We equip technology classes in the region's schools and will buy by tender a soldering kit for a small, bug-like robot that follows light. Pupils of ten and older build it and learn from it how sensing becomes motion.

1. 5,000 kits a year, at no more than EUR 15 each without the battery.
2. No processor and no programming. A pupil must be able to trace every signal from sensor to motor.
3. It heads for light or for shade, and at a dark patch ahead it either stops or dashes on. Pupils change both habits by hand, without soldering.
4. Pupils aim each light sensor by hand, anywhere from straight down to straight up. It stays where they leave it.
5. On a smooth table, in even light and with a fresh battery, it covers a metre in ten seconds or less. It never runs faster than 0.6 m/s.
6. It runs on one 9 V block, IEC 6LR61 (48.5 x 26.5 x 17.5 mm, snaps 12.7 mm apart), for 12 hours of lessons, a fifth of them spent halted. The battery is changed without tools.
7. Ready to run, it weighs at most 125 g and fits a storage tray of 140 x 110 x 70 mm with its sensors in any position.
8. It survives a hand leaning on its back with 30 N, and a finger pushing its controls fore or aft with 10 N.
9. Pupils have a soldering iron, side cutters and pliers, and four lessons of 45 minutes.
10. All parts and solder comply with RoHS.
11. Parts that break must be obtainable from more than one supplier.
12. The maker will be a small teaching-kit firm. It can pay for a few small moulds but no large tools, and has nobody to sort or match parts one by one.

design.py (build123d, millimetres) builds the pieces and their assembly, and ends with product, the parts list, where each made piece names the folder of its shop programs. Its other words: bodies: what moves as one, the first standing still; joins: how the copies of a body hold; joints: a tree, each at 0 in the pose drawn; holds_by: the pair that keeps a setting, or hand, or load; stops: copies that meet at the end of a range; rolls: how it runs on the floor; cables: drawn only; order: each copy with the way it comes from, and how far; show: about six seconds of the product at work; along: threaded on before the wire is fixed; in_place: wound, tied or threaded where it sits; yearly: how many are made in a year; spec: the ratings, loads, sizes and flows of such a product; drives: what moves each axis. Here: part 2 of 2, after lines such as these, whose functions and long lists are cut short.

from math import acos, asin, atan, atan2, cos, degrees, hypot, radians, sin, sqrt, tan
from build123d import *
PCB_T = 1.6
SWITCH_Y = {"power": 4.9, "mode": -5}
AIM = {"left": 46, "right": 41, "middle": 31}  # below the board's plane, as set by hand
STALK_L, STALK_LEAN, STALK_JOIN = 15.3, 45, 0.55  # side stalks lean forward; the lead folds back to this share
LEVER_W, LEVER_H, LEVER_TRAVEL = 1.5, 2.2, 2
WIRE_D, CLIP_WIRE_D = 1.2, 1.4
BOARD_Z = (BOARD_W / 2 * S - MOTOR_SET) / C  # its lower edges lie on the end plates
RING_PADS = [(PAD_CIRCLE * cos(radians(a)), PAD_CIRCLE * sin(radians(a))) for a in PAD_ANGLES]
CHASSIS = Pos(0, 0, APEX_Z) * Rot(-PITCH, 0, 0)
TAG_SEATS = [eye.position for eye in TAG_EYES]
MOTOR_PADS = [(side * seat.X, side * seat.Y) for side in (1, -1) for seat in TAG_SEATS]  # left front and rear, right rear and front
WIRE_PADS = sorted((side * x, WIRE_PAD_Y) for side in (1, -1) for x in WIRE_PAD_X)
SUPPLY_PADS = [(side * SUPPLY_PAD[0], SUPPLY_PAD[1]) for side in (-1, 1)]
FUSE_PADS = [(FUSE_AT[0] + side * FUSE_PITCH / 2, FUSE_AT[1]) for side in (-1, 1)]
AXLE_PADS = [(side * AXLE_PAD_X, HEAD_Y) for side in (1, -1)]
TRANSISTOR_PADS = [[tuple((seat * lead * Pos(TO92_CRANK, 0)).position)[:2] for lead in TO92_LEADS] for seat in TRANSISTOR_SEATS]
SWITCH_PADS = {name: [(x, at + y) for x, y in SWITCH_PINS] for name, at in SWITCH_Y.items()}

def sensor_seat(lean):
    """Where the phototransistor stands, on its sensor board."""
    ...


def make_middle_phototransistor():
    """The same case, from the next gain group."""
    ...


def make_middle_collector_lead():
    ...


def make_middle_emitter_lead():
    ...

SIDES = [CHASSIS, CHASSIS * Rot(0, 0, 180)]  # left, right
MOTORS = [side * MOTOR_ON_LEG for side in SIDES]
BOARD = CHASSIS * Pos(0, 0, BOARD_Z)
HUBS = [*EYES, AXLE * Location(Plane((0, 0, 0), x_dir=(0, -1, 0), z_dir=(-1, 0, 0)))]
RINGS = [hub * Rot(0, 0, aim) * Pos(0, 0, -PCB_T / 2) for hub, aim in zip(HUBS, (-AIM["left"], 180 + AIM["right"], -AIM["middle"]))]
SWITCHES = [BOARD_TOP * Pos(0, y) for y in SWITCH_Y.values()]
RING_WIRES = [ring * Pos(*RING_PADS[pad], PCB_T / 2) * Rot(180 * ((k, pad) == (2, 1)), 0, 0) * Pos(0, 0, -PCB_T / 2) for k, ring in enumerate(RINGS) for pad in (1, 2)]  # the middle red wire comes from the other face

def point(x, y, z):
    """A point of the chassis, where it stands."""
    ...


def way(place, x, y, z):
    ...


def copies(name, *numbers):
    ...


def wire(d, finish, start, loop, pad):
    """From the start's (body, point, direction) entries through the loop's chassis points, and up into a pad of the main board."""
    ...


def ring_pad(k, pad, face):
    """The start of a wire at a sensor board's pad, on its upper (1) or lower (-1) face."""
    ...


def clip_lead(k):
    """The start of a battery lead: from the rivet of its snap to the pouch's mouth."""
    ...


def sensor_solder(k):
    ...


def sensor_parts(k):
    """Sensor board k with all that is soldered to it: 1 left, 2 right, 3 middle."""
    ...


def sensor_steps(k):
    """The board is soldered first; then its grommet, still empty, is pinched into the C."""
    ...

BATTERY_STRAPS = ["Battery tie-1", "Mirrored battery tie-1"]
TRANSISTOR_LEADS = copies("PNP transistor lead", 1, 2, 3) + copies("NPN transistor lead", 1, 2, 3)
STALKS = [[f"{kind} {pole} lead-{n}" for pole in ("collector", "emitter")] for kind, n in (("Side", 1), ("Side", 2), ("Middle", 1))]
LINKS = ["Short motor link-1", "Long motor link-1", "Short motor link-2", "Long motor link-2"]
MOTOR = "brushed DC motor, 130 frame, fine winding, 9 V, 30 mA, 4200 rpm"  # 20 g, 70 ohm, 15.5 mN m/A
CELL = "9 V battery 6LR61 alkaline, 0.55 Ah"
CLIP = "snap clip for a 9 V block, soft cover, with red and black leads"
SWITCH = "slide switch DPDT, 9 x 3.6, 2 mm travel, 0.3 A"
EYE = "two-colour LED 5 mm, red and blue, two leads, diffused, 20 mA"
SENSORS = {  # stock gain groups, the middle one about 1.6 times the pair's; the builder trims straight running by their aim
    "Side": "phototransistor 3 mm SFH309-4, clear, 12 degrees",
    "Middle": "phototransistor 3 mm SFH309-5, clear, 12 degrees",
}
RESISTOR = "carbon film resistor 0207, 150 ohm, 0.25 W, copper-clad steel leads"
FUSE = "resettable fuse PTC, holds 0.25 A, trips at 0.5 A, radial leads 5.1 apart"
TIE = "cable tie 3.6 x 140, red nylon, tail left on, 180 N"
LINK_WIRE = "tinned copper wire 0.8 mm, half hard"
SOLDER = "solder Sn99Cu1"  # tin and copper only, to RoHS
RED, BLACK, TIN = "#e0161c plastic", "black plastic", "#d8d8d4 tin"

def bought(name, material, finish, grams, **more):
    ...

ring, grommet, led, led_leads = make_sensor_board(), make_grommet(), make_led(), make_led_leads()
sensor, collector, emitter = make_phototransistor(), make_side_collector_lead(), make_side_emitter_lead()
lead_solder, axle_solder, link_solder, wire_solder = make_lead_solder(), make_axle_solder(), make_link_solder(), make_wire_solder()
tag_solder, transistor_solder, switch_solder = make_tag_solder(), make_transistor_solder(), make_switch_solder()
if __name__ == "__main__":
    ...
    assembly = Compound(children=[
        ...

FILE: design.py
        *[place * grommet for place in HUBS],  # Grommet
        *[place * ring for place in RINGS],  # Sensor board
        *[place * sensor_seat(STALK_LEAN) * sensor for place in RINGS[:2]],  # Phototransistor
        RINGS[2] * sensor_seat(0) * make_middle_phototransistor(),  # Middle phototransistor-1
        *[place * collector for place in RINGS[:2]],  # Side collector lead
        *[place * emitter for place in RINGS[:2]],  # Side emitter lead
        RINGS[2] * make_middle_collector_lead(),  # Middle collector lead-1
        RINGS[2] * make_middle_emitter_lead(),  # Middle emitter lead-1
        *[place * Pos(*RING_PADS[k]) * lead_solder for place in RINGS for k in (0, 3)],  # Lead solder
        *[BOARD * Pos(*pad) * lead_solder for pad in FUSE_PADS],  # Lead solder
        *[BOARD * Pos(*pad) * axle_solder for pad in AXLE_PADS],  # Axle solder
        *[BOARD * Pos(*pad) * link_solder for pad in MOTOR_PADS],  # Link solder
        *[side * Pos(seat) * tag_solder for side in SIDES for seat in TAG_SEATS],  # Tag solder
        *[BOARD * Pos(*pad) * transistor_solder for pads in TRANSISTOR_PADS for pad in pads],  # Transistor solder
        *[BOARD * Pos(x, y) * Rot(0, 0, 180 * (x < 0)) * switch_solder for pads in SWITCH_PADS.values() for x, y in pads],  # Switch solder
        *[place * wire_solder for place in RING_WIRES],  # Wire solder
        *[BOARD * Pos(*pad) * wire_solder for pad in WIRE_PADS + SUPPLY_PADS],  # Wire solder
    ])

product = {
    "name": "Light-following soldering kit bug",
    "yearly": 5000,
    "pieces": {
        "Bracket": {"folder": "bracket", "material": "steel DC01", "finish": "zinc steel"},
        "Main board": {"folder": "main_board", "material": "FR4", "finish": "#cf1218 plastic"},
        "Sensor board": {"folder": "sensor_board", "material": "FR4", "finish": "#1c4690 plastic"},
        "Grommet": {"folder": "grommet", "material": "silicone", "finish": "white plastic"},
        "Axle sleeve": {"folder": "axle_sleeve", "material": "PA6", "finish": "white plastic"},
        "Shaft cap": {"folder": "shaft_cap", "material": "silicone", "finish": "black rubber"},
        "Motor can": bought(MOTOR, "steel", "zinc steel", 19.45),
        "Motor shaft": bought(MOTOR, "hardened steel", "steel", 0.55),
        "Motor tie": bought(TIE, "pa66", RED, 0.75, flexible=True),
        "Battery tie": bought(TIE, "pa66", RED, 0.75, flexible=True),
        "Mirrored battery tie": bought(TIE, "pa66", RED, 0.75, flexible=True),
        "Battery": bought(CELL, "steel case with cells", "#dcd6d8 paint", 45),
        "Battery terminals": bought(CELL, "nickel steel", "nickel", 1),
        "Clip socket": bought(CLIP, "nickel steel", "nickel", 0.35),
        "Clip stud": bought(CLIP, "nickel steel", "nickel", 0.25),
        "Clip cover": bought(CLIP, "pvc", "#37373f plastic", 1),
        "Short motor link": bought(LINK_WIRE, "copper", TIN, 0.026),
        "Long motor link": bought(LINK_WIRE, "copper", TIN, 0.034),
        "Switch base": bought(SWITCH, "PA6", BLACK, 0.11),
        "Switch frame": bought(SWITCH, "nickel steel", "nickel", 0.08),
        "Switch pins": bought(SWITCH, "brass", TIN, 0.04),
        "Switch lever": bought(SWITCH, "pom", BLACK, 0.02),
        "PNP transistor": bought("PNP Darlington transistor BC516, TO-92", "epoxy", BLACK, 0.14),
        "PNP transistor lead": bought("PNP Darlington transistor BC516, TO-92", "copper", TIN, 0.012),
        "NPN transistor": bought("NPN Darlington transistor BC517, TO-92", "epoxy", BLACK, 0.14),
        "NPN transistor lead": bought("NPN Darlington transistor BC517, TO-92", "copper", TIN, 0.012),
        "Fuse": bought(FUSE, "epoxy", "#d9a514 plastic", 0.35),
        "Fuse lead": bought(FUSE, "copper", TIN, 0.01, set=True),
        "Eye LED": bought(EYE, "epoxy", "#d9c8d8 plastic", 0.22),
        "Eye LED leads": bought(EYE, "copper", TIN, 0.03),
        "Resistor": bought(RESISTOR, "ceramic", "#d9c08c paint", 0.1),
        "Resistor lead": bought(RESISTOR, "steel", TIN, 0.06, set=True),
        "Phototransistor": bought(SENSORS["Side"], "epoxy", "clear", 0.05),
        "Middle phototransistor": bought(SENSORS["Middle"], "epoxy", "clear", 0.05),
        **{f"{kind} {pole} lead": bought(name, "copper", TIN, 0.08, set=True) for kind, name in SENSORS.items() for pole in ("collector", "emitter")},
        "Lead solder": bought(SOLDER, "tin", TIN, 0.017),
        "Axle solder": bought(SOLDER, "tin", TIN, 0.016),
        "Link solder": bought(SOLDER, "tin", TIN, 0.013),
        "Tag solder": bought(SOLDER, "tin", TIN, 0.027),
        "Transistor solder": bought(SOLDER, "tin", TIN, 0.01),
        "Switch solder": bought(SOLDER, "tin", TIN, 0.01),
        "Wire solder": bought(SOLDER, "tin", TIN, 0.022),
    },
    "bodies": {
        "frame": ["Bracket-1"],
        "left rotor": ["Motor shaft-1", "Shaft cap-1"],
        "right rotor": ["Motor shaft-2", "Shaft cap-2"],
        "left sensor": sensor_parts(1),
        "right sensor": sensor_parts(2),
        "middle sensor": [*sensor_parts(3), "Grommet-3", "Axle sleeve-1"],
        "power lever": ["Switch lever-1"],
        "mode lever": ["Switch lever-2"],
    },
    "joins": [
        *[[f"Shaft cap-{k}", f"Motor shaft-{k}", "press"] for k in (1, 2)],
        *[[f"Motor tie-{k}", held, "tie"] for k in (1, 2) for held in (f"Motor can-{k}", "Bracket-1")],
        *[[name, held, "tie"] for k, name in enumerate(BATTERY_STRAPS, 1) for held in ("Battery-1", f"Motor tie-{k}")],
        *[[snap, "Battery terminals-1", "press"] for snap in ("Clip socket-1", "Clip stud-1")],
        *[[f"Tag solder-{k}", held, "solder"] for k, link in enumerate(LINKS, 1) for held in (link, f"Motor can-{(k + 1) // 2}")],
        *[[link, f"Link solder-{k}", "solder"] for k, link in enumerate(LINKS, 1)],
        *[[f"Resistor lead-{k}", f"Axle solder-{k}", "solder"] for k in (1, 2)],
        *[[joint, "Main board-1", "solder"] for joint in copies("Link solder", 1, 2, 3, 4) + copies("Axle solder", 1, 2) + copies("Wire solder", *range(7, 15))],
        *[[f"Transistor solder-{k}", held, "solder"] for k, lead in enumerate(TRANSISTOR_LEADS, 1) for held in (lead, "Main board-1")],
        *[[f"Switch solder-{k + 1}", held, "solder"] for k in range(12) for held in (f"Switch pins-{k // 6 + 1}", "Main board-1")],
        *[[leads, "Main board-1", "solder"] for leads in copies("Eye LED leads", 1, 2)],
        *[[joint, f"Sensor board-{k}", "solder"] for k in (1, 2, 3) for joint in sensor_solder(k)],
        *[[f"Lead solder-{n}", lead, "solder"] for n, lead in enumerate(sum(STALKS, []), 1)],
        *[[f"Lead solder-{k + 6}", held, "solder"] for k in (1, 2) for held in (f"Fuse lead-{k}", "Main board-1")],
        *[[f"Grommet-{k}", f"Eye LED-{k}", "press"] for k in (1, 2)],
        ["Grommet-3", "Axle sleeve-1", "press"],
        ["Grommet-3", "Sensor board-3", "snap"],
    ],
    "joints": [
        *[{"name": f"{side} drive", "type": "hinge", "on": "frame", "moves": f"{side} rotor", "at": list(place.position), "axis": way(place, 0, 0, sign)} for side, place, sign in zip(("left", "right"), MOTORS, (1, -1))],
        *[  # 12 to 20 N mm of friction keeps each setting; neighbouring parts end the ranges, and there is no stop. One side sensor at a time can lean over the middle
            {"name": f"{side} swivel", "type": "hinge", "on": "frame", "moves": f"{side} sensor", "at": list(HUBS[k].position), "axis": way(HUBS[k], 0, 0, sign), "range": [AIM[side] - down, AIM[side] + up], "holds_by": [rubs, f"Grommet-{k + 1}"]}
            for k, (side, sign, down, up, rubs) in enumerate([("left", 1, 100, 125, "Sensor board-1"), ("right", -1, 100, 125, "Sensor board-2"), ("middle", 1, 121, 105, "Main board-1")])
        ],
        *[{"name": name, "type": "slide", "on": "frame", "moves": f"{name} lever", "at": list(place.position), "axis": way(place, 0, -1, 0), "range": [0, LEVER_TRAVEL]} for name, place in zip(SWITCH_Y, SWITCHES)],
    ],
    "stops": [{"joint": name, "at": end, "between": [f"Switch lever-{k}", f"Switch frame-{k}"]} for k, name in enumerate(SWITCH_Y, 1) for end in (0, LEVER_TRAVEL)],
    # Direct drives, with 7.4 V at most behind their transistors. Rolling takes 0.25 mN m each; the caps slip at 0.6.
    "drives": [{"joint": f"{side} drive", "by": [f"Motor can-{k}", f"Motor shaft-{k}"], "rated": 0.00035, "peak": 0.0015, "speed": 18000} for k, side in enumerate(("left", "right"), 1)],
    # Each cap is a wheel with 45 degrees of camber and a rolling radius of 1.3; the battery ties' heads slide behind.
    "rolls": {"along": [0, -1, 0], "wheels": [["left drive", "Shaft cap-1"], ["right drive", "Shaft cap-2"]]},
    # One rail: 9 V from the battery, through the clip's red lead, the fuse and the power switch; 47 mA when cruising, 0.22 A with both motors stalled.
    # The resettable fuse holds 0.25 A and trips at 0.5 A; ahead of it only the alkaline block limits its own current.
    # Left motor: 23.5 mA from the NPN Darlington (1 A), by its two links. Right motor: 23.5 mA into the PNP Darlington (1 A), by its two links. Each has a freewheel diode
    # Right, middle and left sensor: in series, under 1 mA, a red and a black wire each; their taps reach the bases through the mode switch.
    # In even light, with the side pair trimmed, the middle sensor conducts best, and in both modes each motor gets 3.0 V (2.0 V from a 7 V battery); it rolls from 1.65 V.
    # A side sensor that gets less light than the other takes more of the rail: one motor speeds up, the other slows, and the robot turns until the two see alike.
    # Eyes: up to 15 mA between the two emitters, through the resistor. The power switch is the only stop; there is no brake or encoder.
    "cables": [
        wire(WIRE_D, RED, ring_pad(1, 1, -1), [(-20, -20.5, 0), (-21.5, -20, -9.5), (-15.6, -17, -12.2), (-10.6, -13.2, -7), (-10.4, -11.6, 2)], WIRE_PADS[0]),
        wire(WIRE_D, BLACK, ring_pad(1, 2, -1), [(-18.2, -21.8, -2.5), (-17.8, -21, -9.6), (-11.8, -18.2, -12), (-6.8, -12.6, -5.5), (-6, -11, 2)], WIRE_PADS[1]),
        wire(WIRE_D, RED, ring_pad(2, 1, 1), [(-3.4, -27.5, -1.5), (-3, -26, -9.5), (-2.2, -19.5, -14.8), (-2.1, -12, -11), (-2.1, -10, -2)], WIRE_PADS[2]),
        wire(WIRE_D, BLACK, ring_pad(2, 2, -1), [(3, -29.5, -1), (2.6, -29.8, -8), (2.2, -22.5, -13.8), (2.1, -15, -10), (2.1, -12, -1)], WIRE_PADS[3]),
        wire(WIRE_D, RED, ring_pad(0, 1, -1), [(16.4, -21.8, -1.5), (17.2, -20.8, -9), (15.8, -17.6, -13), (10.4, -13.2, -8), (6.6, -11.6, 0)], WIRE_PADS[4]),
        wire(WIRE_D, BLACK, ring_pad(0, 2, -1), [(17.4, -19, 1.5), (19, -17.6, -7.5), (17.2, -15.2, -12.8), (12.6, -12.6, -8), (10.6, -11.6, 1)], WIRE_PADS[5]),
        wire(CLIP_WIRE_D, RED, clip_lead(0), [(23.8, 44.8, -13), (20.8, 43.4, -7), (16.9, 36.4, -1.4), (12.5, 28.6, 4.7), (7.8, 23.2, 7.7), (2, 19.5, 6.4), (-1.8, 13.6, 4.4)], SUPPLY_PADS[0]),
        wire(CLIP_WIRE_D, BLACK, clip_lead(1), [(24.4, 43.7, -11.2), (21.8, 41.5, -6.2), (17.9, 34.8, -0.4), (13.6, 27, 5.7), (9.6, 21.4, 8.8), (5.6, 17.6, 6.8), (2.8, 13.4, 4.4)], SUPPLY_PADS[1]),
    ],
    "order": [
        {"put": ["Bracket-1"]},
        *[{"put": [f"Motor can-{k}", f"Motor shaft-{k}"], "from": way(MOTORS[k - 1], 1, 0, 0), "travel": 20} for k in (1, 2)],
        *[{"put": [f"Shaft cap-{k}"], "from": way(MOTORS[k - 1], 0, 0, 1), "travel": 15} for k in (1, 2)],
        {"put": copies("Motor tie", 1, 2), "in_place": "tied"},  # each over the strap of a battery tie, which is listed when it is closed
        {"put": ["Battery-1", "Battery terminals-1"], "from": [0, 1, 0], "travel": 30},
        {"put": BATTERY_STRAPS, "in_place": "tied"},  # all four ties are tight before anything is soldered to the motors
        {"group": "head", "steps": [
            {"put": ["Main board-1"]},
            *[{"put": [f"Switch {part}-{k}" for part in ("base", "frame", "pins", "lever")], "from": way(CHASSIS, 0, 0, 1), "travel": 10} for k in (1, 2)],
            *[{"put": [f"{kind} transistor-1", *copies(f"{kind} transistor lead", 1, 2, 3)], "from": way(CHASSIS, 0, 0, 1), "travel": 10} for kind in ("PNP", "NPN")],
            {"put": ["Fuse-1", *copies("Fuse lead", 1, 2)], "from": way(CHASSIS, 0, 0, 1), "travel": 10},  # its leads are bent first
            {"put": copies("Switch solder", *range(1, 13)) + copies("Transistor solder", *range(1, 7)) + copies("Lead solder", 7, 8), "in_place": "poured"},  # melted in with an iron
            *[{"put": [f"Eye LED-{k}", f"Eye LED leads-{k}"], "from": way(CHASSIS, 0, -1, 0), "travel": 10} for k in (1, 2)],
            {"group": "nose", "steps": [
                *sensor_steps(3),
                {"put": ["Axle sleeve-1"], "from": [1, 0, 0], "travel": 10},
                {"put": ["Resistor-1", *copies("Resistor lead", 1, 2)], "from": [1, 0, 0], "travel": 20},  # with straight leads, bent afterwards
            ]},
            {"put": ["@nose"], "from": way(CHASSIS, 0, 0, -1), "travel": 30},
            *[{"group": f"eye {k}", "steps": sensor_steps(k)} for k in (1, 2)],
            *[{"put": [f"@eye {k}"], "from": way(CHASSIS, 0, -1, 0), "travel": 15} for k in (1, 2)],  # they pull off again, to change sides
            {"put": copies("Axle solder", 1, 2) + copies("Wire solder", *range(7, 15)), "in_place": "poured"},  # melted in with an iron
        ]},
        {"put": ["@head"], "from": way(CHASSIS, 0, 0, 1), "travel": 40},  # the vee of the end plates centres it
        *[{"put": [link], "from": way(CHASSIS, 0, 0, 1), "travel": 15} for link in LINKS],
        {"put": copies("Tag solder", 1, 2, 3, 4) + copies("Link solder", 1, 2, 3, 4), "in_place": "poured"},  # melted in with an iron, the tags from the vee's open ends
        {"put": ["Clip socket-1", "Clip stud-1", "Clip cover-1"], "from": [1, 0, 0], "travel": 20},
    ],
    "show": [
        {"move": {"power": LEVER_TRAVEL, "mode": LEVER_TRAVEL}, "seconds": 0.5},
        {"light": True, "seconds": 0.4},
        {"move": {"left swivel": 110, "right swivel": 105, "middle swivel": 95}, "seconds": 1.3},
        {"move": {"roll": 80}, "seconds": 2.5, "steady": True},
        {"move": {"left swivel": 0, "right swivel": 0, "middle swivel": 0}, "seconds": 1.3},
    ],
    "spec": {
        "grams": 100,
        "volts": 9,
        "run_hours": 12,
        "loads": [  # a finger against a switch's stop, and a hand on the back
            {"on": "Main board-1", "newtons": 10, "way": way(CHASSIS, 0, -1, 0), "at": point(0, 0, BOARD_Z + PCB_T)},
            {"on": "Main board-1", "newtons": 30, "way": [0, 0, -1], "at": point(0, 0, BOARD_Z + PCB_T)},
        ],
    },
}
